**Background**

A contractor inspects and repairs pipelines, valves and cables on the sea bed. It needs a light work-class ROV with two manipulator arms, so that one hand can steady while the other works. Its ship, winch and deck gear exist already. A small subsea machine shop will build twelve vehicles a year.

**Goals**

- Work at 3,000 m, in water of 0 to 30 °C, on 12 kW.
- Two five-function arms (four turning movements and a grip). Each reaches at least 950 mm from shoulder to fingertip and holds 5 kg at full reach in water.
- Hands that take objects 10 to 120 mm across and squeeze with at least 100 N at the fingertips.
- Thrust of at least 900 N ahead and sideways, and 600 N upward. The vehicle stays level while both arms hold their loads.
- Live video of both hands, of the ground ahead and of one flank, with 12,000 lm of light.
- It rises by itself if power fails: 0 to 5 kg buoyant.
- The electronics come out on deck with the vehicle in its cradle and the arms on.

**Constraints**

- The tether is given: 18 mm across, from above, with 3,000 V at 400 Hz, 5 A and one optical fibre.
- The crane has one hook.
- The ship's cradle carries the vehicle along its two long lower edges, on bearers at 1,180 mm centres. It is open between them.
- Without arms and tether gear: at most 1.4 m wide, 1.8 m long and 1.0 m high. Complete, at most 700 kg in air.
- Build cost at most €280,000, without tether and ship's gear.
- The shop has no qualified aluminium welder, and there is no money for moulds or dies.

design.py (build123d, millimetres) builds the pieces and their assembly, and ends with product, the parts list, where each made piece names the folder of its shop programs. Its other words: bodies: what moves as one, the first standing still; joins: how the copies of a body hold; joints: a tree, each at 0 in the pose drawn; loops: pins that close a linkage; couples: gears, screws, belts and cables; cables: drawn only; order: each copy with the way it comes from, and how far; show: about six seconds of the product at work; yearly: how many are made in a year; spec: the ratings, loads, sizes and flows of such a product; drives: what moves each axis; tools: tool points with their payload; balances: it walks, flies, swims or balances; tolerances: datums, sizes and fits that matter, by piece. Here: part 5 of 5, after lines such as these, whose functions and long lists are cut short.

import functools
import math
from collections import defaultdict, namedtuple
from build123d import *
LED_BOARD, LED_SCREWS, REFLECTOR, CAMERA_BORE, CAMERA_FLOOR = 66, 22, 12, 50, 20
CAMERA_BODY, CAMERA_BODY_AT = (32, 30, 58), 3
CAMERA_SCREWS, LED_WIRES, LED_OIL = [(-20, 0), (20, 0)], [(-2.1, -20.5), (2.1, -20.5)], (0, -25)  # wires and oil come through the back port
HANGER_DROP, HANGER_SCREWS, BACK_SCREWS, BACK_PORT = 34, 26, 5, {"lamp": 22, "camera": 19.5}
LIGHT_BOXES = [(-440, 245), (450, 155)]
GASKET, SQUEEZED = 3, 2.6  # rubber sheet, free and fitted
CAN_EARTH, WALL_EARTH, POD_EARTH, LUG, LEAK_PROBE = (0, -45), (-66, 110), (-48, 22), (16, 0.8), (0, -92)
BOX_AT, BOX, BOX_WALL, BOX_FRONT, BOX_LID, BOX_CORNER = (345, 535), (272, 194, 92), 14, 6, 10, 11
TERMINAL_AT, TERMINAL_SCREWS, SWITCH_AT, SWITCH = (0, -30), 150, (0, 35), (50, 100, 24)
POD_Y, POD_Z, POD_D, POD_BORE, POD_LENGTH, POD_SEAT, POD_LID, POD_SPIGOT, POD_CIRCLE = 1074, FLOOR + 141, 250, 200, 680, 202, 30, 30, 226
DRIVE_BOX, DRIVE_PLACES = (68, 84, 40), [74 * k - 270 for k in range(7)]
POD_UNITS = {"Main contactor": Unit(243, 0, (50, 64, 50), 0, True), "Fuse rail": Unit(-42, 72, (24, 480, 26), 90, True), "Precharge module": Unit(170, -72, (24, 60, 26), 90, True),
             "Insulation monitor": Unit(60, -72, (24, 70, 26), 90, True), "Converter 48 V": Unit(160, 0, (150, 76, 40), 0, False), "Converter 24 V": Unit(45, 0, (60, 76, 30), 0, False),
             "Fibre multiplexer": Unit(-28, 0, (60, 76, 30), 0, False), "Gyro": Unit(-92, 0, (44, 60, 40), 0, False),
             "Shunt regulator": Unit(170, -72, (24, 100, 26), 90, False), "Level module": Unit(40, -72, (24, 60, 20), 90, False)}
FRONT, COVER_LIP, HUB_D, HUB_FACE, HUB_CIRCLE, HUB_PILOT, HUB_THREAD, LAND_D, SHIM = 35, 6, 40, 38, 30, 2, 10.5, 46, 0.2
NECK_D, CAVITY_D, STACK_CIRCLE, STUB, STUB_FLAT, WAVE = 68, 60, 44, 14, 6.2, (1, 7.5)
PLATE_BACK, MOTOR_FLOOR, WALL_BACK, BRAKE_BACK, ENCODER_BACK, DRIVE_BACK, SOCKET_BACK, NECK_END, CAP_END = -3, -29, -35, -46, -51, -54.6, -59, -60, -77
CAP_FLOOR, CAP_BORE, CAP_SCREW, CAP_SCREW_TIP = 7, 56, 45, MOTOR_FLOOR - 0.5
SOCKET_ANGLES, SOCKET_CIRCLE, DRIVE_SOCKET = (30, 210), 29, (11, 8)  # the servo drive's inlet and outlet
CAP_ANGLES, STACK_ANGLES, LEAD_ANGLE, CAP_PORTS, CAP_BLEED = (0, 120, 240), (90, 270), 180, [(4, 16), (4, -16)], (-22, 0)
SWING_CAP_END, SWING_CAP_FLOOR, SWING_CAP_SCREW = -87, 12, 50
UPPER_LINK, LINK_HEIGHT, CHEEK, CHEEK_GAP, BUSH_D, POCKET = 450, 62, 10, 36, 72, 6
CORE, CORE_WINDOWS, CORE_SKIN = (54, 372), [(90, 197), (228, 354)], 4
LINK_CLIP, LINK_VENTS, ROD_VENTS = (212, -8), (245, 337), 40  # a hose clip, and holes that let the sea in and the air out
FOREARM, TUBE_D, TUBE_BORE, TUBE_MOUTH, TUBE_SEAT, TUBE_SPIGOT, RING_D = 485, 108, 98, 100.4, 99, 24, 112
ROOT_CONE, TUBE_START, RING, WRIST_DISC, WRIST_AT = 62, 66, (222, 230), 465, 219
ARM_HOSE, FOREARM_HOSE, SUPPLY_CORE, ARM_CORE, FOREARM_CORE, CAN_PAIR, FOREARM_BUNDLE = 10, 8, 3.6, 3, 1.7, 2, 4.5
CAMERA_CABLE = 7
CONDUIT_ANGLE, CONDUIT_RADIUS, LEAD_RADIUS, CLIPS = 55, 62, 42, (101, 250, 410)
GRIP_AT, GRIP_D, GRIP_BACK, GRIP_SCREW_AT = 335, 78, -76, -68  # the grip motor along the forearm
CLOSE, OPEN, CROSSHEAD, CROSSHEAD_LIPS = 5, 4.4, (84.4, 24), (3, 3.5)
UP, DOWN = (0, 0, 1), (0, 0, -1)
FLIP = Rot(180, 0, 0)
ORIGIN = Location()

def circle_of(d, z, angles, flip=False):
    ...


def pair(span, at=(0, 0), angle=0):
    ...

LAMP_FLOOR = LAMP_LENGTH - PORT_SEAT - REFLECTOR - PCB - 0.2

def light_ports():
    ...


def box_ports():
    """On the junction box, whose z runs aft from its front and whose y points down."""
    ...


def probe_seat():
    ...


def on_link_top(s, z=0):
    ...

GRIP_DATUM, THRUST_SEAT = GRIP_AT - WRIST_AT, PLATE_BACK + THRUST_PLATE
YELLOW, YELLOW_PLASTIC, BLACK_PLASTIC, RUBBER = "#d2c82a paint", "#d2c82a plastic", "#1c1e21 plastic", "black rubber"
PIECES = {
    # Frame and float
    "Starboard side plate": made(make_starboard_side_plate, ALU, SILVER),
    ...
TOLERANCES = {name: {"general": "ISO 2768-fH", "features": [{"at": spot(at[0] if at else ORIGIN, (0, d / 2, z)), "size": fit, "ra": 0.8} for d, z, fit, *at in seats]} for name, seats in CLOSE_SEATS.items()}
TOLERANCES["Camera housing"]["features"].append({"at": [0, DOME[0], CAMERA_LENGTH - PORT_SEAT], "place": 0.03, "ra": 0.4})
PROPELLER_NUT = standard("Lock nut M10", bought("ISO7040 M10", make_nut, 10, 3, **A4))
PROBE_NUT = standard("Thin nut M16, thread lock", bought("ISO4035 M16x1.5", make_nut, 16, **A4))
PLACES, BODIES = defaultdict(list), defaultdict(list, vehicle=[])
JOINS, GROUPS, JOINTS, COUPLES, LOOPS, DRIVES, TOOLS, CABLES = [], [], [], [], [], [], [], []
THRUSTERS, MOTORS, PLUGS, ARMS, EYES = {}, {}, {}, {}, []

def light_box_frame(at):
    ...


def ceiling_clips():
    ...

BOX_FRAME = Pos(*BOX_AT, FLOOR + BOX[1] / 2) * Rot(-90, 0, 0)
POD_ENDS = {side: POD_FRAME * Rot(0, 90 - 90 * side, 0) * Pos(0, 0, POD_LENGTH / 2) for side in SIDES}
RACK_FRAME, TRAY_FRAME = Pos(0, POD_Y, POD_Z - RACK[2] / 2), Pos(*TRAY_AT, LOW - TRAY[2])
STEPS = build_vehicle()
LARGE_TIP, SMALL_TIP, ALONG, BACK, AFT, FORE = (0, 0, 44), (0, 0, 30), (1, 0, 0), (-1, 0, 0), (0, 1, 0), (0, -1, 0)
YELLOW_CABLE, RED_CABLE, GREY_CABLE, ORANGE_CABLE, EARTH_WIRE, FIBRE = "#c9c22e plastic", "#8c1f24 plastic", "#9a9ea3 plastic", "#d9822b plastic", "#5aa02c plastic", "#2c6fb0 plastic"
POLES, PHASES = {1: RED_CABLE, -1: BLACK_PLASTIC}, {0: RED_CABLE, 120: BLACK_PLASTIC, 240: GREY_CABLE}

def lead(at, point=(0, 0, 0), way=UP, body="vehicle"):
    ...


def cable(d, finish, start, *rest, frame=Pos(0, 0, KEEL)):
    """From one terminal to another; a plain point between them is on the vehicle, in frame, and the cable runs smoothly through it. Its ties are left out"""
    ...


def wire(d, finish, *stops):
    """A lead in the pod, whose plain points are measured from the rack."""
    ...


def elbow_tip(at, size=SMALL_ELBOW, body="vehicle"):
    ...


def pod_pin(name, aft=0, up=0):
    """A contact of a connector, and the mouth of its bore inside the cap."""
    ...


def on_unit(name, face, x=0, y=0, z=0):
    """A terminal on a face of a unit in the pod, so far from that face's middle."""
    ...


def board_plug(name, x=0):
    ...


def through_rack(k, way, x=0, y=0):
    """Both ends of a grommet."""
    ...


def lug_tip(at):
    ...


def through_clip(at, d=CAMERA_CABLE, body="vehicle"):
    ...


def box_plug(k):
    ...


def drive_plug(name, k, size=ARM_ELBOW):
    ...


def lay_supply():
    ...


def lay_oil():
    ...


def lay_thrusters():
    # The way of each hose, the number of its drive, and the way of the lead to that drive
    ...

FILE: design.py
def lay_pod_power():
    contactor, rail = "Main contactor", "Fuse rail"
    wire(7, POLES[1], *pod_pin("supply", -4), on_unit(contactor, ALONG, y=16))
    wire(7, POLES[-1], *pod_pin("supply", 4), (217, 67, 39), on_unit(rail, ALONG, y=-2, z=6))
    wire(2.5, EARTH_WIRE, *pod_pin("supply", up=6), (302, 12, 49), lug_tip(POD_ENDS[1] * Pos(*POD_EARTH, -POD_SPIGOT) * FLIP))
    wire(7, POLES[1], on_unit(contactor, UP, -12, 18), (218, 26, 95), (193, 44, 93), on_unit(rail, UP, 222, -6))
    wire(2.5, POLES[1], on_unit(contactor, AFT, 12, z=-10), (245, 50, 33), on_unit(rail, ALONG, y=-8, z=-6))  # from the live side to the fuse of the 24 V converter
    wire(3, RUBBER, on_unit(contactor, FORE, -15), (218, -58, 40), on_unit("Precharge module", ALONG, y=6, z=4))
    wire(2.5, RUBBER, on_unit(contactor, FORE, -5, z=10), (194, -62, 59), on_unit("Precharge module", UP, 15, 6))
    wire(3, RUBBER, on_unit("Precharge module", BACK, z=5), on_unit("Insulation monitor", ALONG, z=5))
    wire(2.5, EARTH_WIRE, on_unit("Insulation monitor", UP, 20, 6), (131, -58, 66), (239, -55, 46), (298, -20, 34), lug_tip(POD_ENDS[1] * Pos(*POD_EARTH, -POD_SPIGOT) * FLIP))
    for side, finish in POLES.items():
        for drive, x in enumerate(DRIVE_PLACES):
            wire(3.5, finish, on_unit(rail, FORE, x - POD_UNITS[rail].x + 20 + 4 * side), on_unit(drive, AFT, 20 + 4 * side, z=-7))
    wire(5, RED_CABLE, on_unit(rail, ALONG, y=6, z=-2), (239, 76, 39), *through_rack(0, DOWN, -3), (236, 72, -24), on_unit("Converter 48 V", AFT, 45))
    wire(3, RED_CABLE, on_unit(rail, UP, 234, 4), (214, 76, 63), *through_rack(0, DOWN, 3, 2), (243, 79, -20), (81, 60, -16), on_unit("Converter 24 V", AFT, 20))
    wire(5.5, POLES[1], *pod_pin("port arm", -3), (275, -33, -45), on_unit("Converter 48 V", ALONG, y=-31, z=-12))
    wire(5.5, POLES[-1], *pod_pin("port arm", 3), (275, -25, -45), on_unit("Converter 48 V", ALONG, y=-21, z=-12))
    wire(5.5, POLES[1], *pod_pin("starboard arm", -3), (247, -5, -34), on_unit("Converter 48 V", ALONG, y=-5, z=-12))
    wire(5.5, POLES[-1], *pod_pin("starboard arm", 3), (247, 5, -34), on_unit("Converter 48 V", ALONG, y=5, z=-12))
    for side, finish in POLES.items():
        wire(3.5, finish, on_unit("Converter 48 V", FORE, 45 + 4 * side, z=7), on_unit("Shunt regulator", AFT, 35 + 4 * side))
    wire(3.5, POLES[1], on_unit("Converter 24 V", DOWN, -15, 25), (9, 26, -55), (-98, 29, -51), board_plug("supply", -2))
    wire(3.5, POLES[-1], on_unit("Converter 24 V", DOWN, -22, 25), (-5, 23, -57), (-126, 27, -40), board_plug("supply", 2))
    wire(5, RUBBER, *pod_pin("lamps"), (157, -41, -43), (19, -10, -51), (-179, 36, -44), board_plug("lamps"))
    wire(3, RUBBER, *pod_pin("cameras", -3), (268, 35, -55), (67, 36, -51), (-129, 3, -35), board_plug("cameras"))


def lay_pod_signals():
    multiplexer = "Fibre multiplexer"
    wire(2, FIBRE, *pod_pin("supply", up=-6), (300, 25, 38), (263, 65, 33), *through_rack(0, DOWN, 2, -3), (246, 71, -14), (124, 67, -14), (7, 54, -15), on_unit(multiplexer, AFT, 22))
    wire(4, GREY_CABLE, *pod_pin("cameras", 3), (37, 15, -65), (-3, 11, -50), on_unit(multiplexer, DOWN, 15, 10))
    wire(3, RUBBER, *pod_pin("log"), (237, 66, -31), (94, 68, -24), (-29, 61, -16), on_unit(multiplexer, AFT, -20))
    wire(3, RUBBER, *pod_pin("depth"), (267, -61, 40), *through_rack(1, DOWN, 3), (236, -56, -24), (190, -50, -26), (30, -54, -20), on_unit(multiplexer, FORE, 20))
    wire(4, GREY_CABLE, *pod_pin("levels"), (240, -72, -30), (110, -72, -32), on_unit("Level module", ALONG, z=-3))
    wire(3, RUBBER, on_unit("Level module", BACK), (-30, -66, -12), on_unit(multiplexer, FORE, -20))
    wire(3, RUBBER, board_plug("multiplexer"), (-123, -22, -38), (-58, -22, -48), on_unit(multiplexer, DOWN, -15, -22))
    wire(3, RUBBER, board_plug("gyro"), (-119, -46, -30), on_unit("Gyro", FORE, -15, z=-10))
    wire(2, RUBBER, board_plug("leak"), (-111, -44, -38), (38, -28, -55), (200, -10, -72), lead(POD_ENDS[1], (*LEAK_PROBE, -POD_SPIGOT - 3), DOWN))
    wire(3, RUBBER, board_plug("contactor"), (-213, 33, -28), (-154, -24, -36), *through_rack(2, UP, 3), (-23, -72, 60), (65, -69, 71), on_unit("Precharge module", UP, -15, 6))
    # CAN runs from the board through the monitor and all seven drives, and to both arms
    wire(3, GREY_CABLE, board_plug("CAN", 2), (-213, -6, -31), (-121, -64, -25), *through_rack(2, UP, -3), (-85, -71, 41), (3, -72, 39), on_unit("Insulation monitor", BACK, z=5))
    wire(3, GREY_CABLE, on_unit("Insulation monitor", AFT, 20), on_unit(5, FORE, -20, z=-7))
    for drive in range(len(DRIVE_PLACES) - 1):
        wire(3, GREY_CABLE, on_unit(drive, ALONG), on_unit(drive + 1, BACK))
    wire(3, GREY_CABLE, *pod_pin("port arm", up=-5), (295, -37, -60), (-8, -13, -52), (-208, 3, -32), board_plug("CAN", -2))
    wire(3, GREY_CABLE, *pod_pin("port arm", up=5), (297, -16, -50), pod_pin("starboard arm", up=5)[1]._replace(way=ALONG), pod_pin("starboard arm", up=5)[0])


def lay_junction_box():
    lid = BOX_FRAME * Pos(0, 0, BOX[2] + SQUEEZED)
    pins = [lead(BOX_FRAME * port, (0, 0, -7), DOWN) for port in box_ports()]
    ways = [lead(lid * Pos(TERMINAL_AT), (11 * k - 60.5, 0, -30), DOWN) for k in range(12)]
    sockets = [lead(lid * Pos(SWITCH_AT), (18 * k - 36, 0, -SWITCH[2]), DOWN) for k in range(5)]
    cable(5, RED_CABLE, pins[1], (71, -32, 46), ways[11], frame=BOX_FRAME)
    cable(4, RED_CABLE, pins[3], (-69, -38, 47), ways[0], frame=BOX_FRAME)
    cable(4, RED_CABLE, pins[4], (50, -37, 45), ways[9], frame=BOX_FRAME)
    cable(3, GREY_CABLE, pins[2], (-49, 33, 52), sockets[0], frame=BOX_FRAME)
    cable(3, GREY_CABLE, pins[3], (-98, -66, 46), (-27, 24, 51), sockets[1], frame=BOX_FRAME)
    cable(3, GREY_CABLE, pins[4], (98, -62, 48), (43, 24, 52), sockets[4], frame=BOX_FRAME)
    cable(4, GREY_CABLE, pins[5], (24, 19, 47), sockets[3], frame=BOX_FRAME)
    cable(3, GREY_CABLE, pins[6], (-50, -50, 34), (-6, 20, 40), sockets[2], frame=BOX_FRAME)
    cable(3, RED_CABLE, pins[5], (40, -52, 42), ways[7], frame=BOX_FRAME)
    for k, finish in enumerate(POLES.values()):  # 24 V and its return, to the probe, the stern camera and the switch
        x = 11 * k - 5
        cable(2, finish, pins[2], (-70, -10 - 4 * k, 40), ways[1 + k], frame=BOX_FRAME)
        cable(2, finish, pins[6], (-42, -48 - 4 * k, 44), ways[3 + k], frame=BOX_FRAME)
        cable(2, finish, ways[5 + k], (x, -16, 50), (x, -4, 68), lead(lid * Pos(SWITCH_AT), (x, -SWITCH[0] / 2, -SWITCH[2] / 2), FORE), frame=BOX_FRAME)


def lay_lights():
    ports = [[light_box_frame(at) * p for p in light_ports()] for at in LIGHT_BOXES]
    cable(10, RUBBER, box_plug(3), (215, 640, 400), (100, 672, 440), (-250, 672, 450), (-420, 600, 455), (-445, 420, 435), lead(ports[0][4], SMALL_TIP))
    cable(10, RUBBER, box_plug(4), (445, 555, 325), (445, 440, 410), lead(ports[1][5], SMALL_TIP))
    cable(6, RUBBER, box_plug(2), (125, 620, 90), (110, 720, 80), (106, 765, 30), lead(TRAY_FRAME * probe_seat(), (0, 0, -60), UP), lead(TRAY_FRAME * probe_seat(), (0, 0, -14), DOWN))
    feeds = [(0, 5, [(-385, 335, 415)]),
             (0, 2, [(-365, 340, 450), (-205, 230, 430)]),
             (0, 1, [(-300, 330, 415), (-155, 250, 365)]),
             (1, 0, [(380, 255, 440), (185, 205, 395)]),
             (1, 3, [(385, 255, 405), (265, 255, 325)]),
             (0, 3, [(-530, 340, 375)]),
             (1, 4, [(445, 250, 375)])]
    for (kind, _, socket), (box, k, points) in zip(EYES, feeds):
        cable(6, RUBBER, lead(ports[box][k], SMALL_TIP), *points, elbow_tip(socket))
        for finish, shift in [(POLES[1], -2.2), (POLES[-1], 0)] + [(GREY_CABLE, 2.2)] * (kind == "camera"):  # the supply, its return, and the data of the box's one camera
            inlet, outlet = (ports[box][n] * Pos(0, shift) for n in (4 + box, k))
            bight = ((inlet * Pos(0, 0, -26)).position + (outlet * Pos(0, 0, -26)).position) / 2
            cable(2, finish, lead(inlet, (0, 0, -7), DOWN), lead(inlet, (0, 0, -10), DOWN), bight, lead(outlet, (0, 0, -10)), lead(outlet, (0, 0, -7), DOWN), frame=ORIGIN)
    clips = [through_clip(at) for at in ceiling_clips()]
    cable(CAMERA_CABLE, RUBBER, box_plug(6), (255, 670, 430), clips[0], (0, 688, 460), clips[1], (-490, 720, 461), *clips[2:], (-545, 1260, 455), (-475, 1405, 410), elbow_tip(EYES[-1][2]))
    for kind, frame, _ in EYES:
        if kind == "lamp":
            for finish, pad in zip(POLES.values(), LED_WIRES):
                cable(2, finish, lead(frame, (*pad, 7)), lead(frame, (*pad, LAMP_FLOOR), DOWN))
        else:
            for finish, (x, y) in zip((RED_CABLE, GREY_CABLE), pair(4, (0, -BACK_PORT[kind]))):
                cable(2, finish, lead(frame, (x, y, 7)), lead(frame, (x, y, CAMERA_FLOOR)), lead(frame, (x, CAMERA_BODY_AT - CAMERA_BODY[1] / 2, CAMERA_FLOOR + 25), (0, -1, -1)))


def lay_arm(word, to_shoulder, elbow_bow):
    base, link, forearm, hand = (f"{word} {name}" for name in ("base link", "upper link", "forearm", "hand"))
    block, upper, tube = ARMS[word]
    coil = [lead(block * Pos(150, 97, 8 - 6 * k) * Rot(0, 0, 90 * k), (0, -35, 0), (1, 0, -0.1), base) for k in range(5)]  # one turn of slack for the swing
    cable(ARM_HOSE, RUBBER, drive_plug(f"{word} swing", 1), *to_shoulder, *coil, drive_plug(f"{word} shoulder", 0))
    # Both arms take the same hose. A bow of slack on each side of its clip keeps it on 3.5 diameters over the whole travel of shoulder and elbow
    cable(ARM_HOSE, RUBBER, drive_plug(f"{word} shoulder", 1), lead(upper, (105, 110, -55), (1, 0, 0.9), link), *(through_clip(upper * on_link_top(*LINK_CLIP) * Pos(x, 0), ARM_HOSE, link) for x in (-6, 6)),
          lead(upper, (UPPER_LINK - 5, elbow_bow, -35), (1, -0.3, -0.3), link), drive_plug(f"{word} elbow", 0))
    clipped = Rot(0, 0, CONDUIT_ANGLE)
    cable(FOREARM_HOSE, GREY_CABLE, drive_plug(f"{word} elbow", 1), lead(tube * clipped, (51, -44, 58), (0.25, 1, 0.3), forearm),
          *(lead(tube * clipped, (CONDUIT_RADIUS, 0, s), UP, forearm) for s in (CLIPS[0] - 4, *CLIPS[1:])), lead(tube * clipped, (CONDUIT_RADIUS, 0, FOREARM), DOWN, forearm))
    cable(5, ORANGE_CABLE, lead(upper, (CORE[1] - 12, -LINK_HEIGHT / 2, 0), (0.6, -1, 0), link), lead(tube, (0, -TUBE_D / 2, TUBE_START + 16), (0, -1, -0.6), forearm))
    wrist, grip = MOTORS[f"{word} wrist"][1], MOTORS[f"{word} grip"][1]
    way_in, way_out = (wrist * Rot(0, 0, angle) for angle in SOCKET_ANGLES)
    cable(FOREARM_BUNDLE, RED_CABLE, lead(tube * clipped, (LEAD_RADIUS, 0, FOREARM - 7), DOWN, forearm),
          *(lead(tube * clipped, (r, 0, s), DOWN, forearm) for r, s in ((LEAD_RADIUS, WRIST_DISC - TUBE_SPIGOT), (44, GRIP_AT + 20), (44, WRIST_AT + 48), (43, WRIST_AT + FRONT), (LEAD_RADIUS, RING[0] - TUBE_SPIGOT))),
          lead(way_in, (45, 0, NECK_END - 6), DOWN, forearm), lead(way_in, (30, 0, NECK_END - 21), BACK, forearm),
          lead(way_in, (15, 0, NECK_END - 6), UP, forearm), lead(way_in, (15, 0, SOCKET_BACK), DOWN, forearm))
    for d, finish, y in ((FOREARM_CORE, POLES[1], -2), (CAN_PAIR, GREY_CABLE, 0), (FOREARM_CORE, POLES[-1], 2)):
        cable(d, finish, lead(way_out, (19, y, SOCKET_BACK), DOWN, forearm), lead(way_out, (20.5, y, NECK_END - 8), DOWN, forearm), lead(way_out, (10.8, y, NECK_END - 18), ALONG, forearm))
    for side, finish in POLES.items():
        cable(2, finish, lead(grip, (0, 1.2 * side, HUB_FACE + 8 - GRIP_DATUM), UP, hand), lead(grip, (0, 8 * side, DRIVE_BACK), DOWN, hand))


def coil_tail(body, frame, port, floor, socket, core):
    """The two cores and the CAN pair of a connector bend over in the cap, and run most of a turn: under one socket of the servo drive, over the other connector's tail, and into their own."""
    x, y, _ = port.position
    start, low, high = math.degrees(math.atan2(y, x)), SOCKET_BACK - 2, (DRIVE_BACK + SOCKET_BACK) / 2
    end, rise = start + (socket - start) % 360, max(low - floor, 3.5 * ARM_CORE)
    for d, finish, lane, shift in ((core, POLES[1], 17.3, core - 1.3), (core, POLES[-1], 13.6, -1.3), (CAN_PAIR, GREY_CABLE, 10.6, -3.8)):
        bent = start + math.degrees(rise / lane)
        turns = [(bent, floor + rise), *[(end - 220, low)] * (end - bent > 285), (end - 176, low), (end - 90, high)]
        cable(d, finish, lead(frame * Rot(0, 0, start), (math.hypot(x, y) + shift, 0, floor), UP, body), *(lead(frame * Rot(0, 0, a), (lane, 0, z), AFT, body) for a, z in turns),
              lead(frame * Rot(0, 0, end - math.degrees(math.asin(DRIVE_SOCKET[1] / 2 / lane))), (lane, 0, high), FORE, body))


def lay_motors():
    for name, (body, frame) in MOTORS.items():
        for angle, finish in PHASES.items():
            core = frame * circle_of(STACK_CIRCLE - 2, 0, [LEAD_ANGLE])[0] * Rot(0, 0, angle) * Pos(1.2, 0)
            cable(2, finish, lead(core, (0, 0, DRIVE_BACK), UP, body), lead(core, (0, 0, MOTOR_FLOOR), DOWN, body))
        word = name.split()[-1]
        cores = {"swing": (SUPPLY_CORE, ARM_CORE), "shoulder": (ARM_CORE, ARM_CORE), "elbow": (ARM_CORE, FOREARM_CORE)}.get(word, ())
        for port, core in zip(PLUGS.get(f"{name} drive", []), cores):
            floor = SWING_CAP_END + SWING_CAP_FLOOR if word == "swing" else CAP_END + CAP_FLOOR
            coil_tail(body, frame, port, floor, SOCKET_ANGLES[port.position.Y < 0], core)


lay_supply()
lay_oil()
lay_thrusters()
lay_pod_power()
lay_pod_signals()
lay_junction_box()
lay_lights()
lay_arm("starboard", [(-300, 655, 150)], elbow_bow=120)
lay_arm("port", [(425, 675, 140), (475, 690, 30)], elbow_bow=130)
lay_motors()

if __name__ == "__main__":
    shape = {name: piece.make() for name, piece in PIECES.items()}
    assembly = Compound(children=[
        *[at * shape["Starboard side plate"] for at in PLACES["Starboard side plate"]],  # Starboard side plate
        *[at * shape["Port side plate"] for at in PLACES["Port side plate"]],  # Port side plate
        *[at * shape["Top deck"] for at in PLACES["Top deck"]],  # Top deck
        *[at * shape["Deck liner"] for at in PLACES["Deck liner"]],  # Deck liner
        *[at * shape["Lower deck"] for at in PLACES["Lower deck"]],  # Lower deck
        *[at * shape["Brace"] for at in PLACES["Brace"]],  # Brace
        *[at * shape["Float"] for at in PLACES["Float"]],  # Float
        *[at * shape["Top pad"] for at in PLACES["Top pad"]],  # Top pad
        *[at * shape["Beacon cage"] for at in PLACES["Beacon cage"]],  # Beacon cage
        *[at * shape["Beacon base"] for at in PLACES["Beacon base"]],  # Beacon base
        *[at * shape["Beacon"] for at in PLACES["Beacon"]],  # Beacon
        *[at * shape["Tether post"] for at in PLACES["Tether post"]],  # Tether post
        *[at * shape["Bend limiter"] for at in PLACES["Bend limiter"]],  # Bend limiter
        *[at * shape["Tether socket"] for at in PLACES["Tether socket"]],  # Tether socket
        *[at * shape["Lift rod"] for at in PLACES["Lift rod"]],  # Lift rod
        *[at * shape["Lift post"] for at in PLACES["Lift post"]],  # Lift post
        *[at * shape["Lifting eye"] for at in PLACES["Lifting eye"]],  # Lifting eye
        *[at * shape["Bow foam block"] for at in PLACES["Bow foam block"]],  # Bow foam block
        *[at * shape["Mid foam block"] for at in PLACES["Mid foam block"]],  # Mid foam block
        *[at * shape["Anode"] for at in PLACES["Anode"]],  # Anode
        *[at * shape["Arm anode"] for at in PLACES["Arm anode"]],  # Arm anode
        *[at * shape["Ballast tray"] for at in PLACES["Ballast tray"]],  # Ballast tray
        *[at * shape["Trim weight"] for at in PLACES["Trim weight"]],  # Trim weight
        *[at * shape["Thruster tube"] for at in PLACES["Thruster tube"]],  # Thruster tube

        *[at * shape["Thruster nose"] for at in PLACES["Thruster nose"]],  # Thruster nose
        *[at * shape["Thruster tail"] for at in PLACES["Thruster tail"]],  # Thruster tail
        *[at * shape["Thruster shaft"] for at in PLACES["Thruster shaft"]],  # Thruster shaft
        *[at * shape["Thruster stator"] for at in PLACES["Thruster stator"]],  # Thruster stator
        *[at * shape["Thruster rotor"] for at in PLACES["Thruster rotor"]],  # Thruster rotor
        *[at * shape["Seal head"] for at in PLACES["Seal head"]],  # Seal head
        *[at * shape["Seal seat"] for at in PLACES["Seal seat"]],  # Seal seat
        *[at * shape["Propeller"] for at in PLACES["Propeller"]],  # Propeller
        *[at * shape["Propeller washer"] for at in PLACES["Propeller washer"]],  # Propeller washer
        *[at * shape["Nozzle"] for at in PLACES["Nozzle"]],  # Nozzle
        *[at * shape["Nozzle spider"] for at in PLACES["Nozzle spider"]],  # Nozzle spider
        *[at * shape["Guard wire"] for at in PLACES["Guard wire"]],  # Guard wire
        *[at * shape["Thruster bracket"] for at in PLACES["Thruster bracket"]],  # Thruster bracket
        *[at * shape["Motor compensator"] for at in PLACES["Motor compensator"]],  # Motor compensator
        *[at * shape["Lamp body"] for at in PLACES["Lamp body"]],  # Lamp body
        *[at * shape["LED board"] for at in PLACES["LED board"]],  # LED board
        *[at * shape["Reflector"] for at in PLACES["Reflector"]],  # Reflector
        *[at * shape["Lamp window"] for at in PLACES["Lamp window"]],  # Lamp window
        *[at * shape["Lamp bezel"] for at in PLACES["Lamp bezel"]],  # Lamp bezel
        *[at * shape["Camera housing"] for at in PLACES["Camera housing"]],  # Camera housing
        *[at * shape["Camera module"] for at in PLACES["Camera module"]],  # Camera module
        *[at * shape["Camera dome"] for at in PLACES["Camera dome"]],  # Camera dome
        *[at * shape["Dome gasket"] for at in PLACES["Dome gasket"]],  # Dome gasket
        *[at * shape["Hanger"] for at in PLACES["Hanger"]],  # Hanger
        *[at * shape["Short post"] for at in PLACES["Short post"]],  # Short post
        *[at * shape["Middle post"] for at in PLACES["Middle post"]],  # Middle post
        *[at * shape["Long post"] for at in PLACES["Long post"]],  # Long post
        *[at * shape["Light box"] for at in PLACES["Light box"]],  # Light box
        *[at * shape["Light box gasket"] for at in PLACES["Light box gasket"]],  # Light box gasket
        *[at * shape["Probe camera"] for at in PLACES["Probe camera"]],  # Probe camera
        *[at * shape["Probe dome"] for at in PLACES["Probe dome"]],  # Probe dome
        *[at * shape["Doppler log"] for at in PLACES["Doppler log"]],  # Doppler log
        *[at * shape["Can floor"] for at in PLACES["Can floor"]],  # Can floor
        *[at * shape["Can wall"] for at in PLACES["Can wall"]],  # Can wall
        *[at * shape["Can lid"] for at in PLACES["Can lid"]],  # Can lid
        *[at * shape["Can seal"] for at in PLACES["Can seal"]],  # Can seal
        *[at * shape["Transformer"] for at in PLACES["Transformer"]],  # Transformer
        *[at * shape["Compensator"] for at in PLACES["Compensator"]],  # Compensator
        *[at * shape["Junction box"] for at in PLACES["Junction box"]],  # Junction box
        *[at * shape["Box gasket"] for at in PLACES["Box gasket"]],  # Box gasket
        *[at * shape["Box lid"] for at in PLACES["Box lid"]],  # Box lid
        *[at * shape["Terminal block"] for at in PLACES["Terminal block"]],  # Terminal block
        *[at * shape["Ethernet switch"] for at in PLACES["Ethernet switch"]],  # Ethernet switch
        *[at * shape["Drain coupling"] for at in PLACES["Drain coupling"]],  # Drain coupling
        *[at * shape["Blanking plug"] for at in PLACES["Blanking plug"]],  # Blanking plug
        *[at * shape["Pod tube"] for at in PLACES["Pod tube"]],  # Pod tube
        *[at * shape["Pod cap"] for at in PLACES["Pod cap"]],  # Pod cap
        *[at * shape["Blind cap"] for at in PLACES["Blind cap"]],  # Blind cap
        *[at * shape["Back-up ring"] for at in PLACES["Back-up ring"]],  # Back-up ring
        *[at * shape["Relief valve"] for at in PLACES["Relief valve"]],  # Relief valve
        *[at * shape["Pod foot"] for at in PLACES["Pod foot"]],  # Pod foot
        *[at * shape["Pod strap"] for at in PLACES["Pod strap"]],  # Pod strap
        *[at * shape["Saddle liner"] for at in PLACES["Saddle liner"]],  # Saddle liner
        *[at * shape["Rack"] for at in PLACES["Rack"]],  # Rack
        *[at * shape["Heat pad"] for at in PLACES["Heat pad"]],  # Heat pad
        *[at * shape["Grommet"] for at in PLACES["Grommet"]],  # Grommet
        *[at * shape["Rack angle"] for at in PLACES["Rack angle"]],  # Rack angle
        *[at * shape["Thruster drive"] for at in PLACES["Thruster drive"]],  # Thruster drive
        *[at * shape["Main contactor"] for at in PLACES["Main contactor"]],  # Main contactor
        *[at * shape["Precharge module"] for at in PLACES["Precharge module"]],  # Precharge module
        *[at * shape["Fuse rail"] for at in PLACES["Fuse rail"]],  # Fuse rail
        *[at * shape["Insulation monitor"] for at in PLACES["Insulation monitor"]],  # Insulation monitor
        *[at * shape["Converter 48 V"] for at in PLACES["Converter 48 V"]],  # Converter 48 V
        *[at * shape["Shunt regulator"] for at in PLACES["Shunt regulator"]],  # Shunt regulator
        *[at * shape["Level module"] for at in PLACES["Level module"]],  # Level module
        *[at * shape["Converter 24 V"] for at in PLACES["Converter 24 V"]],  # Converter 24 V
        *[at * shape["Fibre multiplexer"] for at in PLACES["Fibre multiplexer"]],  # Fibre multiplexer
        *[at * shape["Gyro"] for at in PLACES["Gyro"]],  # Gyro
        *[at * shape["Control board"] for at in PLACES["Control board"]],  # Control board
        *[at * shape["Board post"] for at in PLACES["Board post"]],  # Board post
        *[at * shape["Leak probe"] for at in PLACES["Leak probe"]],  # Leak probe
        *[at * shape["Depth sensor"] for at in PLACES["Depth sensor"]],  # Depth sensor
        *[at * shape["Tether connector"] for at in PLACES["Tether connector"]],  # Tether connector
        *[at * shape["Supply connector"] for at in PLACES["Supply connector"]],  # Supply connector
        *[at * shape["Large connector"] for at in PLACES["Large connector"]],  # Large connector
        *[at * shape["Thruster connector"] for at in PLACES["Thruster connector"]],  # Thruster connector
        *[at * shape["Camera connector"] for at in PLACES["Camera connector"]],  # Camera connector
        *[at * shape["Small connector"] for at in PLACES["Small connector"]],  # Small connector
        *[at * shape["Elbow connector"] for at in PLACES["Elbow connector"]],  # Elbow connector
        *[at * shape["Arm connector"] for at in PLACES["Arm connector"]],  # Arm connector
        *[at * shape["Arm supply connector"] for at in PLACES["Arm supply connector"]],  # Arm supply connector
        *[at * shape["Cable clip"] for at in PLACES["Cable clip"]],  # Cable clip
        *[at * shape["Hose clip"] for at in PLACES["Hose clip"]],  # Hose clip
        *[at * shape["Earth lug"] for at in PLACES["Earth lug"]],  # Earth lug
        *[at * shape["Small front cover"] for at in PLACES["Small front cover"]],  # Small front cover
        *[at * shape["Large front cover"] for at in PLACES["Large front cover"]],  # Large front cover
        *[at * shape["Small gear spacer"] for at in PLACES["Small gear spacer"]],  # Small gear spacer
        *[at * shape["Large gear spacer"] for at in PLACES["Large gear spacer"]],  # Large gear spacer
        *[at * shape["Small hub"] for at in PLACES["Small hub"]],  # Small hub
        *[at * shape["Wrist hub"] for at in PLACES["Wrist hub"]],  # Wrist hub
        *[at * shape["Large hub"] for at in PLACES["Large hub"]],  # Large hub
        *[at * shape["Seal sleeve"] for at in PLACES["Seal sleeve"]],  # Seal sleeve
        *[at * shape["Hub shim"] for at in PLACES["Hub shim"]],  # Hub shim
        *[at * shape["Shoulder peel shim"] for at in PLACES["Shoulder peel shim"]],  # Shoulder peel shim
        *[at * shape["Small bearing plate"] for at in PLACES["Small bearing plate"]],  # Small bearing plate
        *[at * shape["Large bearing plate"] for at in PLACES["Large bearing plate"]],  # Large bearing plate
        *[at * shape["Rotor shaft"] for at in PLACES["Rotor shaft"]],  # Rotor shaft
        *[at * shape["End cap"] for at in PLACES["End cap"]],  # End cap
        *[at * shape["Small circular spline"] for at in PLACES["Small circular spline"]],  # Small circular spline
        *[at * shape["Small flexspline"] for at in PLACES["Small flexspline"]],  # Small flexspline
        *[at * shape["Small wave generator"] for at in PLACES["Small wave generator"]],  # Small wave generator
        *[at * shape["Small friction shim"] for at in PLACES["Small friction shim"]],  # Small friction shim
        *[at * shape["Small stator"] for at in PLACES["Small stator"]],  # Small stator
        *[at * shape["Small rotor"] for at in PLACES["Small rotor"]],  # Small rotor
        *[at * shape["Small brake"] for at in PLACES["Small brake"]],  # Small brake
        *[at * shape["Small brake disc"] for at in PLACES["Small brake disc"]],  # Small brake disc
        *[at * shape["Large circular spline"] for at in PLACES["Large circular spline"]],  # Large circular spline
        *[at * shape["Large flexspline"] for at in PLACES["Large flexspline"]],  # Large flexspline
        *[at * shape["Large wave generator"] for at in PLACES["Large wave generator"]],  # Large wave generator
        *[at * shape["Large friction shim"] for at in PLACES["Large friction shim"]],  # Large friction shim
        *[at * shape["Large stator"] for at in PLACES["Large stator"]],  # Large stator
        *[at * shape["Large rotor"] for at in PLACES["Large rotor"]],  # Large rotor
        *[at * shape["Large brake"] for at in PLACES["Large brake"]],  # Large brake
        *[at * shape["Large brake disc"] for at in PLACES["Large brake disc"]],  # Large brake disc
        *[at * shape["Wrist brake"] for at in PLACES["Wrist brake"]],  # Wrist brake
        *[at * shape["Wrist brake disc"] for at in PLACES["Wrist brake disc"]],  # Wrist brake disc
        *[at * shape["Encoder"] for at in PLACES["Encoder"]],  # Encoder
        *[at * shape["Encoder ring"] for at in PLACES["Encoder ring"]],  # Encoder ring
        *[at * shape["Servo drive"] for at in PLACES["Servo drive"]],  # Servo drive
        *[at * shape["Arm fuse"] for at in PLACES["Arm fuse"]],  # Arm fuse
        *[at * shape["Forearm fuse"] for at in PLACES["Forearm fuse"]],  # Forearm fuse
        *[at * shape["Bearing 6802 outer ring"] for at in PLACES["Bearing 6802 outer ring"]],  # Bearing 6802 outer ring
        *[at * shape["Bearing 6802 inner ring"] for at in PLACES["Bearing 6802 inner ring"]],  # Bearing 6802 inner ring
        *[at * shape["Bearing 6805 outer ring"] for at in PLACES["Bearing 6805 outer ring"]],  # Bearing 6805 outer ring
        *[at * shape["Bearing 6805 inner ring"] for at in PLACES["Bearing 6805 inner ring"]],  # Bearing 6805 inner ring
        *[at * shape["Bearing 6202 outer ring"] for at in PLACES["Bearing 6202 outer ring"]],  # Bearing 6202 outer ring
        *[at * shape["Bearing 6202 inner ring"] for at in PLACES["Bearing 6202 inner ring"]],  # Bearing 6202 inner ring
        *[at * shape["Bearing 3202 outer ring"] for at in PLACES["Bearing 3202 outer ring"]],  # Bearing 3202 outer ring
        *[at * shape["Bearing 3202 inner ring"] for at in PLACES["Bearing 3202 inner ring"]],  # Bearing 3202 inner ring
        *[at * shape["Bearing QJ202 outer ring"] for at in PLACES["Bearing QJ202 outer ring"]],  # Bearing QJ202 outer ring
        *[at * shape["Bearing QJ202 inner ring"] for at in PLACES["Bearing QJ202 inner ring"]],  # Bearing QJ202 inner ring
        *[at * shape["Bearing 61808 outer ring"] for at in PLACES["Bearing 61808 outer ring"]],  # Bearing 61808 outer ring
        *[at * shape["Bearing 61808 inner ring"] for at in PLACES["Bearing 61808 inner ring"]],  # Bearing 61808 inner ring
        *[at * shape["Bearing RB4010 outer ring"] for at in PLACES["Bearing RB4010 outer ring"]],  # Bearing RB4010 outer ring
        *[at * shape["Bearing RB4010 inner ring"] for at in PLACES["Bearing RB4010 inner ring"]],  # Bearing RB4010 inner ring
        *[at * shape["Bearing RB7013 outer ring"] for at in PLACES["Bearing RB7013 outer ring"]],  # Bearing RB7013 outer ring
        *[at * shape["Bearing RB7013 inner ring"] for at in PLACES["Bearing RB7013 inner ring"]],  # Bearing RB7013 inner ring
        *[at * shape["Swing housing"] for at in PLACES["Swing housing"]],  # Swing housing
        *[at * shape["Swing cover"] for at in PLACES["Swing cover"]],  # Swing cover
        *[at * shape["Swing hub"] for at in PLACES["Swing hub"]],  # Swing hub
        *[at * shape["Swing sleeve"] for at in PLACES["Swing sleeve"]],  # Swing sleeve
        *[at * shape["Swing cap"] for at in PLACES["Swing cap"]],  # Swing cap
        *[at * shape["Swing hub shim"] for at in PLACES["Swing hub shim"]],  # Swing hub shim
        *[at * shape["Swing peel shim"] for at in PLACES["Swing peel shim"]],  # Swing peel shim
        *[at * shape["Swing block"] for at in PLACES["Swing block"]],  # Swing block
        *[at * shape["Base rod"] for at in PLACES["Base rod"]],  # Base rod
        *[at * shape["Shoulder barrel"] for at in PLACES["Shoulder barrel"]],  # Shoulder barrel
        *[at * shape["Drive cheek"] for at in PLACES["Drive cheek"]],  # Drive cheek
        *[at * shape["Idler cheek"] for at in PLACES["Idler cheek"]],  # Idler cheek
        *[at * shape["Link core"] for at in PLACES["Link core"]],  # Link core
        *[at * shape["Bush"] for at in PLACES["Bush"]],  # Bush
        *[at * shape["Hub cap"] for at in PLACES["Hub cap"]],  # Hub cap
        *[at * shape["Elbow barrel"] for at in PLACES["Elbow barrel"]],  # Elbow barrel
        *[at * shape["Forearm root"] for at in PLACES["Forearm root"]],  # Forearm root
        *[at * shape["Rear tube"] for at in PLACES["Rear tube"]],  # Rear tube
        *[at * shape["Front tube"] for at in PLACES["Front tube"]],  # Front tube
        *[at * shape["Wrist housing"] for at in PLACES["Wrist housing"]],  # Wrist housing
        *[at * shape["Wrist cap"] for at in PLACES["Wrist cap"]],  # Wrist cap
        *[at * shape["Wrist connector"] for at in PLACES["Wrist connector"]],  # Wrist connector
        *[at * shape["Conduit clip"] for at in PLACES["Conduit clip"]],  # Conduit clip
        *[at * shape["Slip ring plate"] for at in PLACES["Slip ring plate"]],  # Slip ring plate
        *[at * shape["Slip ring"] for at in PLACES["Slip ring"]],  # Slip ring
        *[at * shape["Slip ring stem"] for at in PLACES["Slip ring stem"]],  # Slip ring stem
        *[at * shape["Grip foot"] for at in PLACES["Grip foot"]],  # Grip foot
        *[at * shape["Grip housing"] for at in PLACES["Grip housing"]],  # Grip housing
        *[at * shape["Thrust plate"] for at in PLACES["Thrust plate"]],  # Thrust plate
        *[at * shape["Grip spindle"] for at in PLACES["Grip spindle"]],  # Grip spindle
        *[at * shape["Bearing nut"] for at in PLACES["Bearing nut"]],  # Bearing nut
        *[at * shape["Grip nut"] for at in PLACES["Grip nut"]],  # Grip nut
        *[at * shape["Push rod"] for at in PLACES["Push rod"]],  # Push rod
        *[at * shape["Stem"] for at in PLACES["Stem"]],  # Stem
        *[at * shape["Rod bush"] for at in PLACES["Rod bush"]],  # Rod bush
        *[at * shape["Crosshead"] for at in PLACES["Crosshead"]],  # Crosshead
        *[at * shape["Palm"] for at in PLACES["Palm"]],  # Palm
        *[at * shape["Jaw"] for at in PLACES["Jaw"]],  # Jaw
        *[at * shape["Jaw bush"] for at in PLACES["Jaw bush"]],  # Jaw bush
        *[at * shape["Slipper"] for at in PLACES["Slipper"]],  # Slipper
        *[at * shape["Finger"] for at in PLACES["Finger"]],  # Finger
        *[at * shape["Knuckle pin"] for at in PLACES["Knuckle pin"]],  # Knuckle pin
        *[at * shape["Pull dowel"] for at in PLACES["Pull dowel"]],  # Pull dowel
        *[at * shape["Lock nut M10"] for at in PLACES["Lock nut M10"]],  # Lock nut M10
        *[at * shape["Thin nut M16, thread lock"] for at in PLACES["Thin nut M16, thread lock"]],  # Thin nut M16, thread lock
        *[at * shape["Cap screw M8x30, thread lock"] for at in PLACES["Cap screw M8x30, thread lock"]],  # Cap screw M8x30, thread lock
        *[at * shape["Cap screw M8x80, thread lock"] for at in PLACES["Cap screw M8x80, thread lock"]],  # Cap screw M8x80, thread lock
        *[at * shape["Washer M8"] for at in PLACES["Washer M8"]],  # Washer M8
        *[at * shape["Nut M8, thread lock"] for at in PLACES["Nut M8, thread lock"]],  # Nut M8, thread lock
        *[at * shape["O-ring 76x2"] for at in PLACES["O-ring 76x2"]],  # O-ring 76x2
        *[at * shape["Gear screw M6x12, class 12.9, thread lock"] for at in PLACES["Gear screw M6x12, class 12.9, thread lock"]],  # Gear screw M6x12, class 12.9, thread lock
        *[at * shape["Gear screw M4x20, class 12.9, thread lock"] for at in PLACES["Gear screw M4x20, class 12.9, thread lock"]],  # Gear screw M4x20, class 12.9, thread lock
        *[at * shape["O-ring 96x2"] for at in PLACES["O-ring 96x2"]],  # O-ring 96x2
        *[at * shape["Cap screw M6x16, thread lock"] for at in PLACES["Cap screw M6x16, thread lock"]],  # Cap screw M6x16, thread lock
        *[at * shape["Cap screw M3x25, thread lock"] for at in PLACES["Cap screw M3x25, thread lock"]],  # Cap screw M3x25, thread lock
        *[at * shape["O-ring 57x1.5"] for at in PLACES["O-ring 57x1.5"]],  # O-ring 57x1.5
        *[at * shape["Bleed screw M4x6, O-ring under the head, thread lock"] for at in PLACES["Bleed screw M4x6, O-ring under the head, thread lock"]],  # Bleed screw M4x6, O-ring under the head, thread lock
        *[at * shape["Sealing screw M3x50, O-ring under the head, thread lock"] for at in PLACES["Sealing screw M3x50, O-ring under the head, thread lock"]],  # Sealing screw M3x50, O-ring under the head, thread lock
        *[at * shape["Cap screw M6x35, thread lock"] for at in PLACES["Cap screw M6x35, thread lock"]],  # Cap screw M6x35, thread lock
        *[at * shape["Cap screw M5x6, thread lock"] for at in PLACES["Cap screw M5x6, thread lock"]],  # Cap screw M5x6, thread lock
        *[at * shape["Sealing screw M5x20, O-ring under the head, thread lock"] for at in PLACES["Sealing screw M5x20, O-ring under the head, thread lock"]],  # Sealing screw M5x20, O-ring under the head, thread lock
        *[at * shape["Nut M5, thread lock"] for at in PLACES["Nut M5, thread lock"]],  # Nut M5, thread lock
        *[at * shape["Cap screw M8x150, thread lock"] for at in PLACES["Cap screw M8x150, thread lock"]],  # Cap screw M8x150, thread lock
        *[at * shape["Sealing screw M8x200, O-ring under the head, thread lock"] for at in PLACES["Sealing screw M8x200, O-ring under the head, thread lock"]],  # Sealing screw M8x200, O-ring under the head, thread lock
        *[at * shape["Cap screw M4x10, thread lock"] for at in PLACES["Cap screw M4x10, thread lock"]],  # Cap screw M4x10, thread lock
        *[at * shape["Cap screw M3x16, thread lock"] for at in PLACES["Cap screw M3x16, thread lock"]],  # Cap screw M3x16, thread lock
        *[at * shape["O-ring 195x4"] for at in PLACES["O-ring 195x4"]],  # O-ring 195x4
        *[at * shape["Cap screw M8x45, thread lock"] for at in PLACES["Cap screw M8x45, thread lock"]],  # Cap screw M8x45, thread lock
        *[at * shape["Countersunk screw M8x40, thread lock"] for at in PLACES["Countersunk screw M8x40, thread lock"]],  # Countersunk screw M8x40, thread lock
        *[at * shape["O-ring 77x2"] for at in PLACES["O-ring 77x2"]],  # O-ring 77x2
        *[at * shape["Countersunk screw M4x12, thread lock"] for at in PLACES["Countersunk screw M4x12, thread lock"]],  # Countersunk screw M4x12, thread lock
        *[at * shape["Dowel 4x28"] for at in PLACES["Dowel 4x28"]],  # Dowel 4x28
        *[at * shape["Cap screw M4x20, thread lock"] for at in PLACES["Cap screw M4x20, thread lock"]],  # Cap screw M4x20, thread lock
        *[at * shape["Cap screw M6x30, thread lock"] for at in PLACES["Cap screw M6x30, thread lock"]],  # Cap screw M6x30, thread lock
        *[at * shape["Washer M10"] for at in PLACES["Washer M10"]],  # Washer M10
        *[at * shape["Cap screw M8x40, thread lock"] for at in PLACES["Cap screw M8x40, thread lock"]],  # Cap screw M8x40, thread lock
        *[at * shape["Button screw M8x40, thread lock"] for at in PLACES["Button screw M8x40, thread lock"]],  # Button screw M8x40, thread lock
        *[at * shape["Cap screw M3x8, thread lock"] for at in PLACES["Cap screw M3x8, thread lock"]],  # Cap screw M3x8, thread lock
        *[at * shape["Cap screw M5x20, thread lock"] for at in PLACES["Cap screw M5x20, thread lock"]],  # Cap screw M5x20, thread lock
        *[at * shape["Cap screw M8x60, thread lock"] for at in PLACES["Cap screw M8x60, thread lock"]],  # Cap screw M8x60, thread lock
        *[at * shape["Cap screw M8x35, thread lock"] for at in PLACES["Cap screw M8x35, thread lock"]],  # Cap screw M8x35, thread lock
        *[at * shape["Cap screw M10x50, thread lock"] for at in PLACES["Cap screw M10x50, thread lock"]],  # Cap screw M10x50, thread lock
        *[at * shape["Cap screw M8x25, thread lock"] for at in PLACES["Cap screw M8x25, thread lock"]],  # Cap screw M8x25, thread lock
        *[at * shape["Washer M20"] for at in PLACES["Washer M20"]],  # Washer M20
        *[at * shape["Nut M20, thread lock"] for at in PLACES["Nut M20, thread lock"]],  # Nut M20, thread lock
        *[at * shape["Cap screw M5x12, thread lock"] for at in PLACES["Cap screw M5x12, thread lock"]],  # Cap screw M5x12, thread lock
        *[at * shape["Cap screw M8x130, thread lock"] for at in PLACES["Cap screw M8x130, thread lock"]],  # Cap screw M8x130, thread lock
        *[at * shape["Cap screw M8x90, thread lock"] for at in PLACES["Cap screw M8x90, thread lock"]],  # Cap screw M8x90, thread lock
        *[at * shape["O-ring 74x2"] for at in PLACES["O-ring 74x2"]],  # O-ring 74x2
        *[at * shape["Cap screw M5x14, thread lock"] for at in PLACES["Cap screw M5x14, thread lock"]],  # Cap screw M5x14, thread lock
        *[at * shape["Cap screw M3x10, thread lock"] for at in PLACES["Cap screw M3x10, thread lock"]],  # Cap screw M3x10, thread lock
        *[at * shape["Cap screw M6x20, thread lock"] for at in PLACES["Cap screw M6x20, thread lock"]],  # Cap screw M6x20, thread lock
        *[at * shape["Dowel 6x16"] for at in PLACES["Dowel 6x16"]],  # Dowel 6x16
        *[at * shape["Cap screw M5x10, thread lock"] for at in PLACES["Cap screw M5x10, thread lock"]],  # Cap screw M5x10, thread lock
        *[at * shape["Cap screw M5x16, thread lock"] for at in PLACES["Cap screw M5x16, thread lock"]],  # Cap screw M5x16, thread lock
        *[at * shape["O-ring 82x1.5"] for at in PLACES["O-ring 82x1.5"]],  # O-ring 82x1.5
        *[at * shape["O-ring 46x2"] for at in PLACES["O-ring 46x2"]],  # O-ring 46x2
        *[at * shape["Cover screw M4x60, class 10.9, O-ring under the head, thread lock"] for at in PLACES["Cover screw M4x60, class 10.9, O-ring under the head, thread lock"]],  # Cover screw M4x60, class 10.9, O-ring under the head, thread lock
        *[at * shape["Sealing screw M3x45, O-ring under the head, thread lock"] for at in PLACES["Sealing screw M3x45, O-ring under the head, thread lock"]],  # Sealing screw M3x45, O-ring under the head, thread lock
        *[at * shape["Countersunk screw M6x16, thread lock"] for at in PLACES["Countersunk screw M6x16, thread lock"]],  # Countersunk screw M6x16, thread lock
        *[at * shape["O-ring 95x2"] for at in PLACES["O-ring 95x2"]],  # O-ring 95x2
        *[at * shape["O-ring 25x2"] for at in PLACES["O-ring 25x2"]],  # O-ring 25x2
        *[at * shape["O-ring 67x1.5"] for at in PLACES["O-ring 67x1.5"]],  # O-ring 67x1.5
        *[at * shape["Gear screw M5x12, class 12.9, thread lock"] for at in PLACES["Gear screw M5x12, class 12.9, thread lock"]],  # Gear screw M5x12, class 12.9, thread lock
        *[at * shape["Cover screw M3x50, class 10.9, O-ring under the head, thread lock"] for at in PLACES["Cover screw M3x50, class 10.9, O-ring under the head, thread lock"]],  # Cover screw M3x50, class 10.9, O-ring under the head, thread lock
        *[at * shape["Cap screw M4x12, thread lock"] for at in PLACES["Cap screw M4x12, thread lock"]],  # Cap screw M4x12, thread lock
        *[at * shape["Sealing screw M6x20, O-ring under the head, thread lock"] for at in PLACES["Sealing screw M6x20, O-ring under the head, thread lock"]],  # Sealing screw M6x20, O-ring under the head, thread lock
        *[at * shape["Cap screw M3x35, thread lock"] for at in PLACES["Cap screw M3x35, thread lock"]],  # Cap screw M3x35, thread lock
        *[at * shape["Hub screw M6x16, class 10.9, thread lock"] for at in PLACES["Hub screw M6x16, class 10.9, thread lock"]],  # Hub screw M6x16, class 10.9, thread lock
        *[at * shape["O-ring 10x1.8"] for at in PLACES["O-ring 10x1.8"]],  # O-ring 10x1.8
        *[at * shape["Countersunk screw M4x16, thread lock"] for at in PLACES["Countersunk screw M4x16, thread lock"]],  # Countersunk screw M4x16, thread lock
        *[at * shape["Countersunk screw M5x12, thread lock"] for at in PLACES["Countersunk screw M5x12, thread lock"]],  # Countersunk screw M5x12, thread lock
        *[at * shape["Bleed screw M5x6, O-ring under the head, thread lock"] for at in PLACES["Bleed screw M5x6, O-ring under the head, thread lock"]],  # Bleed screw M5x6, O-ring under the head, thread lock
        *[at * shape["Button screw M5x8, thread lock"] for at in PLACES["Button screw M5x8, thread lock"]],  # Button screw M5x8, thread lock
        *[at * shape["Dowel 5x50"] for at in PLACES["Dowel 5x50"]],  # Dowel 5x50
        *[at * shape["Button screw M10x30, thread lock"] for at in PLACES["Button screw M10x30, thread lock"]],  # Button screw M10x30, thread lock
        *[at * shape["Hub screw M6x30, class 10.9, thread lock"] for at in PLACES["Hub screw M6x30, class 10.9, thread lock"]],  # Hub screw M6x30, class 10.9, thread lock
    ])

product = {
    "name": "Deep sea ROV with two manipulator arms",
    "yearly": 12,
    "balances": True,
    "pieces": {name: piece.entry for name, piece in PIECES.items()},
    "bodies": dict(BODIES),
    "joins": JOINS,
    "joints": JOINTS,
    "couples": COUPLES,
    "loops": LOOPS,
    "drives": DRIVES,
    "tools": TOOLS,
    # Supply rails
    #   3000 V 400 Hz, 5 A: from the ship through the tether to the transformer. The stop button on the ship's console opens this line, and with it every drive.
    #   300 V DC, 50 A lasting, in plugs and cores for 100 A: transformer, fuses and rectifier to the pod. A 4 A fuse feeds the 24 V converter ahead of the main contactor.
    #     Behind it the fuse rail feeds each thruster drive (5 A, peak 12 A, fuse 16 A) and the 48 V converter (15 A, fuse 20 A). The control board shares out the 15 kVA.
    #     The precharge module fills the drives' capacitors before it closes the contactor. The insulation monitor watches both poles against earth, and reports by CAN.
    #   48 V, 83 A: converter, through a 45 A electronic breaker, 60 A plugs and cores of 4 mm2 (3.6 across), straight to each swing drive. A fault in one arm trips its breaker, and leaves the other working.
    #     On the swing drive a 25 A fuse guards the hoses to shoulder and elbow (2.5 mm2, 30 A plugs). On the elbow drive an 8 A fuse guards the forearm (0.75 mm2, 20 A plug, 10 A slip ring), wrist and grip.
    #     The servo drives draw at most 13 A (swing), 13 A (shoulder), 8 A (elbow), 5 A (wrist) and 2 A (grip): 41 A an arm. Beyond the swing that is 28 A for seconds and 18 A lasting, beyond the elbow 7 A.
    #     The shunt regulator lies across the converter's output. From 54 V on, it burns what the arms give back when they are lowered or braked: up to 200 W each.
    #   24 V, 25 A: converter to the control board, which has three fuses. 2 A: board, contactor coil, gyro and multiplexer, which feeds Doppler log, depth sensor and level module.
    #     2 A: Ethernet switch and four cameras. 15 A: through the board's switch, the junction box and the light boxes to five lamps (1.8 A each).
    #   Earth: from the tether to studs in the can's lid and wall and in the pod's cap, and through the screens of the hoses to thrusters and drive housings; a way of the slip ring bonds each hand.
    # Video: each of the four Ethernet cameras has a lead and a port of its own at the switch in the junction box; from the fifth, one hose leads to the pod's camera port, the multiplexer, the fibre and the tether.
    # Each joint's servo drive feeds its motor and brake and reads its encoder through the lead hole of the stack; CAN runs in the same hoses.
    # Each thruster's hose carries three phases and the Hall sensors. The control board holds the contactor in, and drops it on a leak or loss of data.
    #   One earth fault draws no current on this unearthed rail: the board raises an alarm, stops the drives in turn to find it, and leaves that thruster off.
    # Oil, 0.4 bar over the sea, in four circuits with a compensator each: the can; junction box, light boxes and lamps; and each arm. Each is filled at its coupling until its bleed screws run.
    #   Their four level sensors reach the level module through the pod's levels port, and so the ship. Its console warns at half a reserve, and opens the 3000 V line at a tenth.
    "cables": CABLES,
    "tolerances": TOLERANCES,
    "order": GROUPS + STEPS,
    "show": [
        {"light": True, "move": {name: 720 for name in THRUSTERS}, "seconds": 1},
        {"move": {"starboard swing": 12, "starboard shoulder": -32, "starboard elbow": -72, "starboard grip": OPEN, "port shoulder": -42, "port elbow": -44, "port grip": OPEN, "port swing": -6}, "seconds": 1.4},
        {"move": {"starboard swing": -24, "starboard wrist": 59, "port swing": -24, "port wrist": -123}, "seconds": 1.1},
        {"move": {"starboard grip": -CLOSE, "port grip": -CLOSE}, "seconds": 0.6},
        {"move": {"starboard swing": 6, "starboard elbow": -95, "starboard wrist": -120, "port swing": -12, "port wrist": 60}, "seconds": 1.1},
        {"move": {"starboard shoulder": 8, "starboard elbow": -40, "port shoulder": 0, "port elbow": -10, **{name: 1800 for name in THRUSTERS}}, "seconds": 1.3},
    ],
    "spec": {"grams": 600000, "depth_m": 3000, "watts": 12000},
}
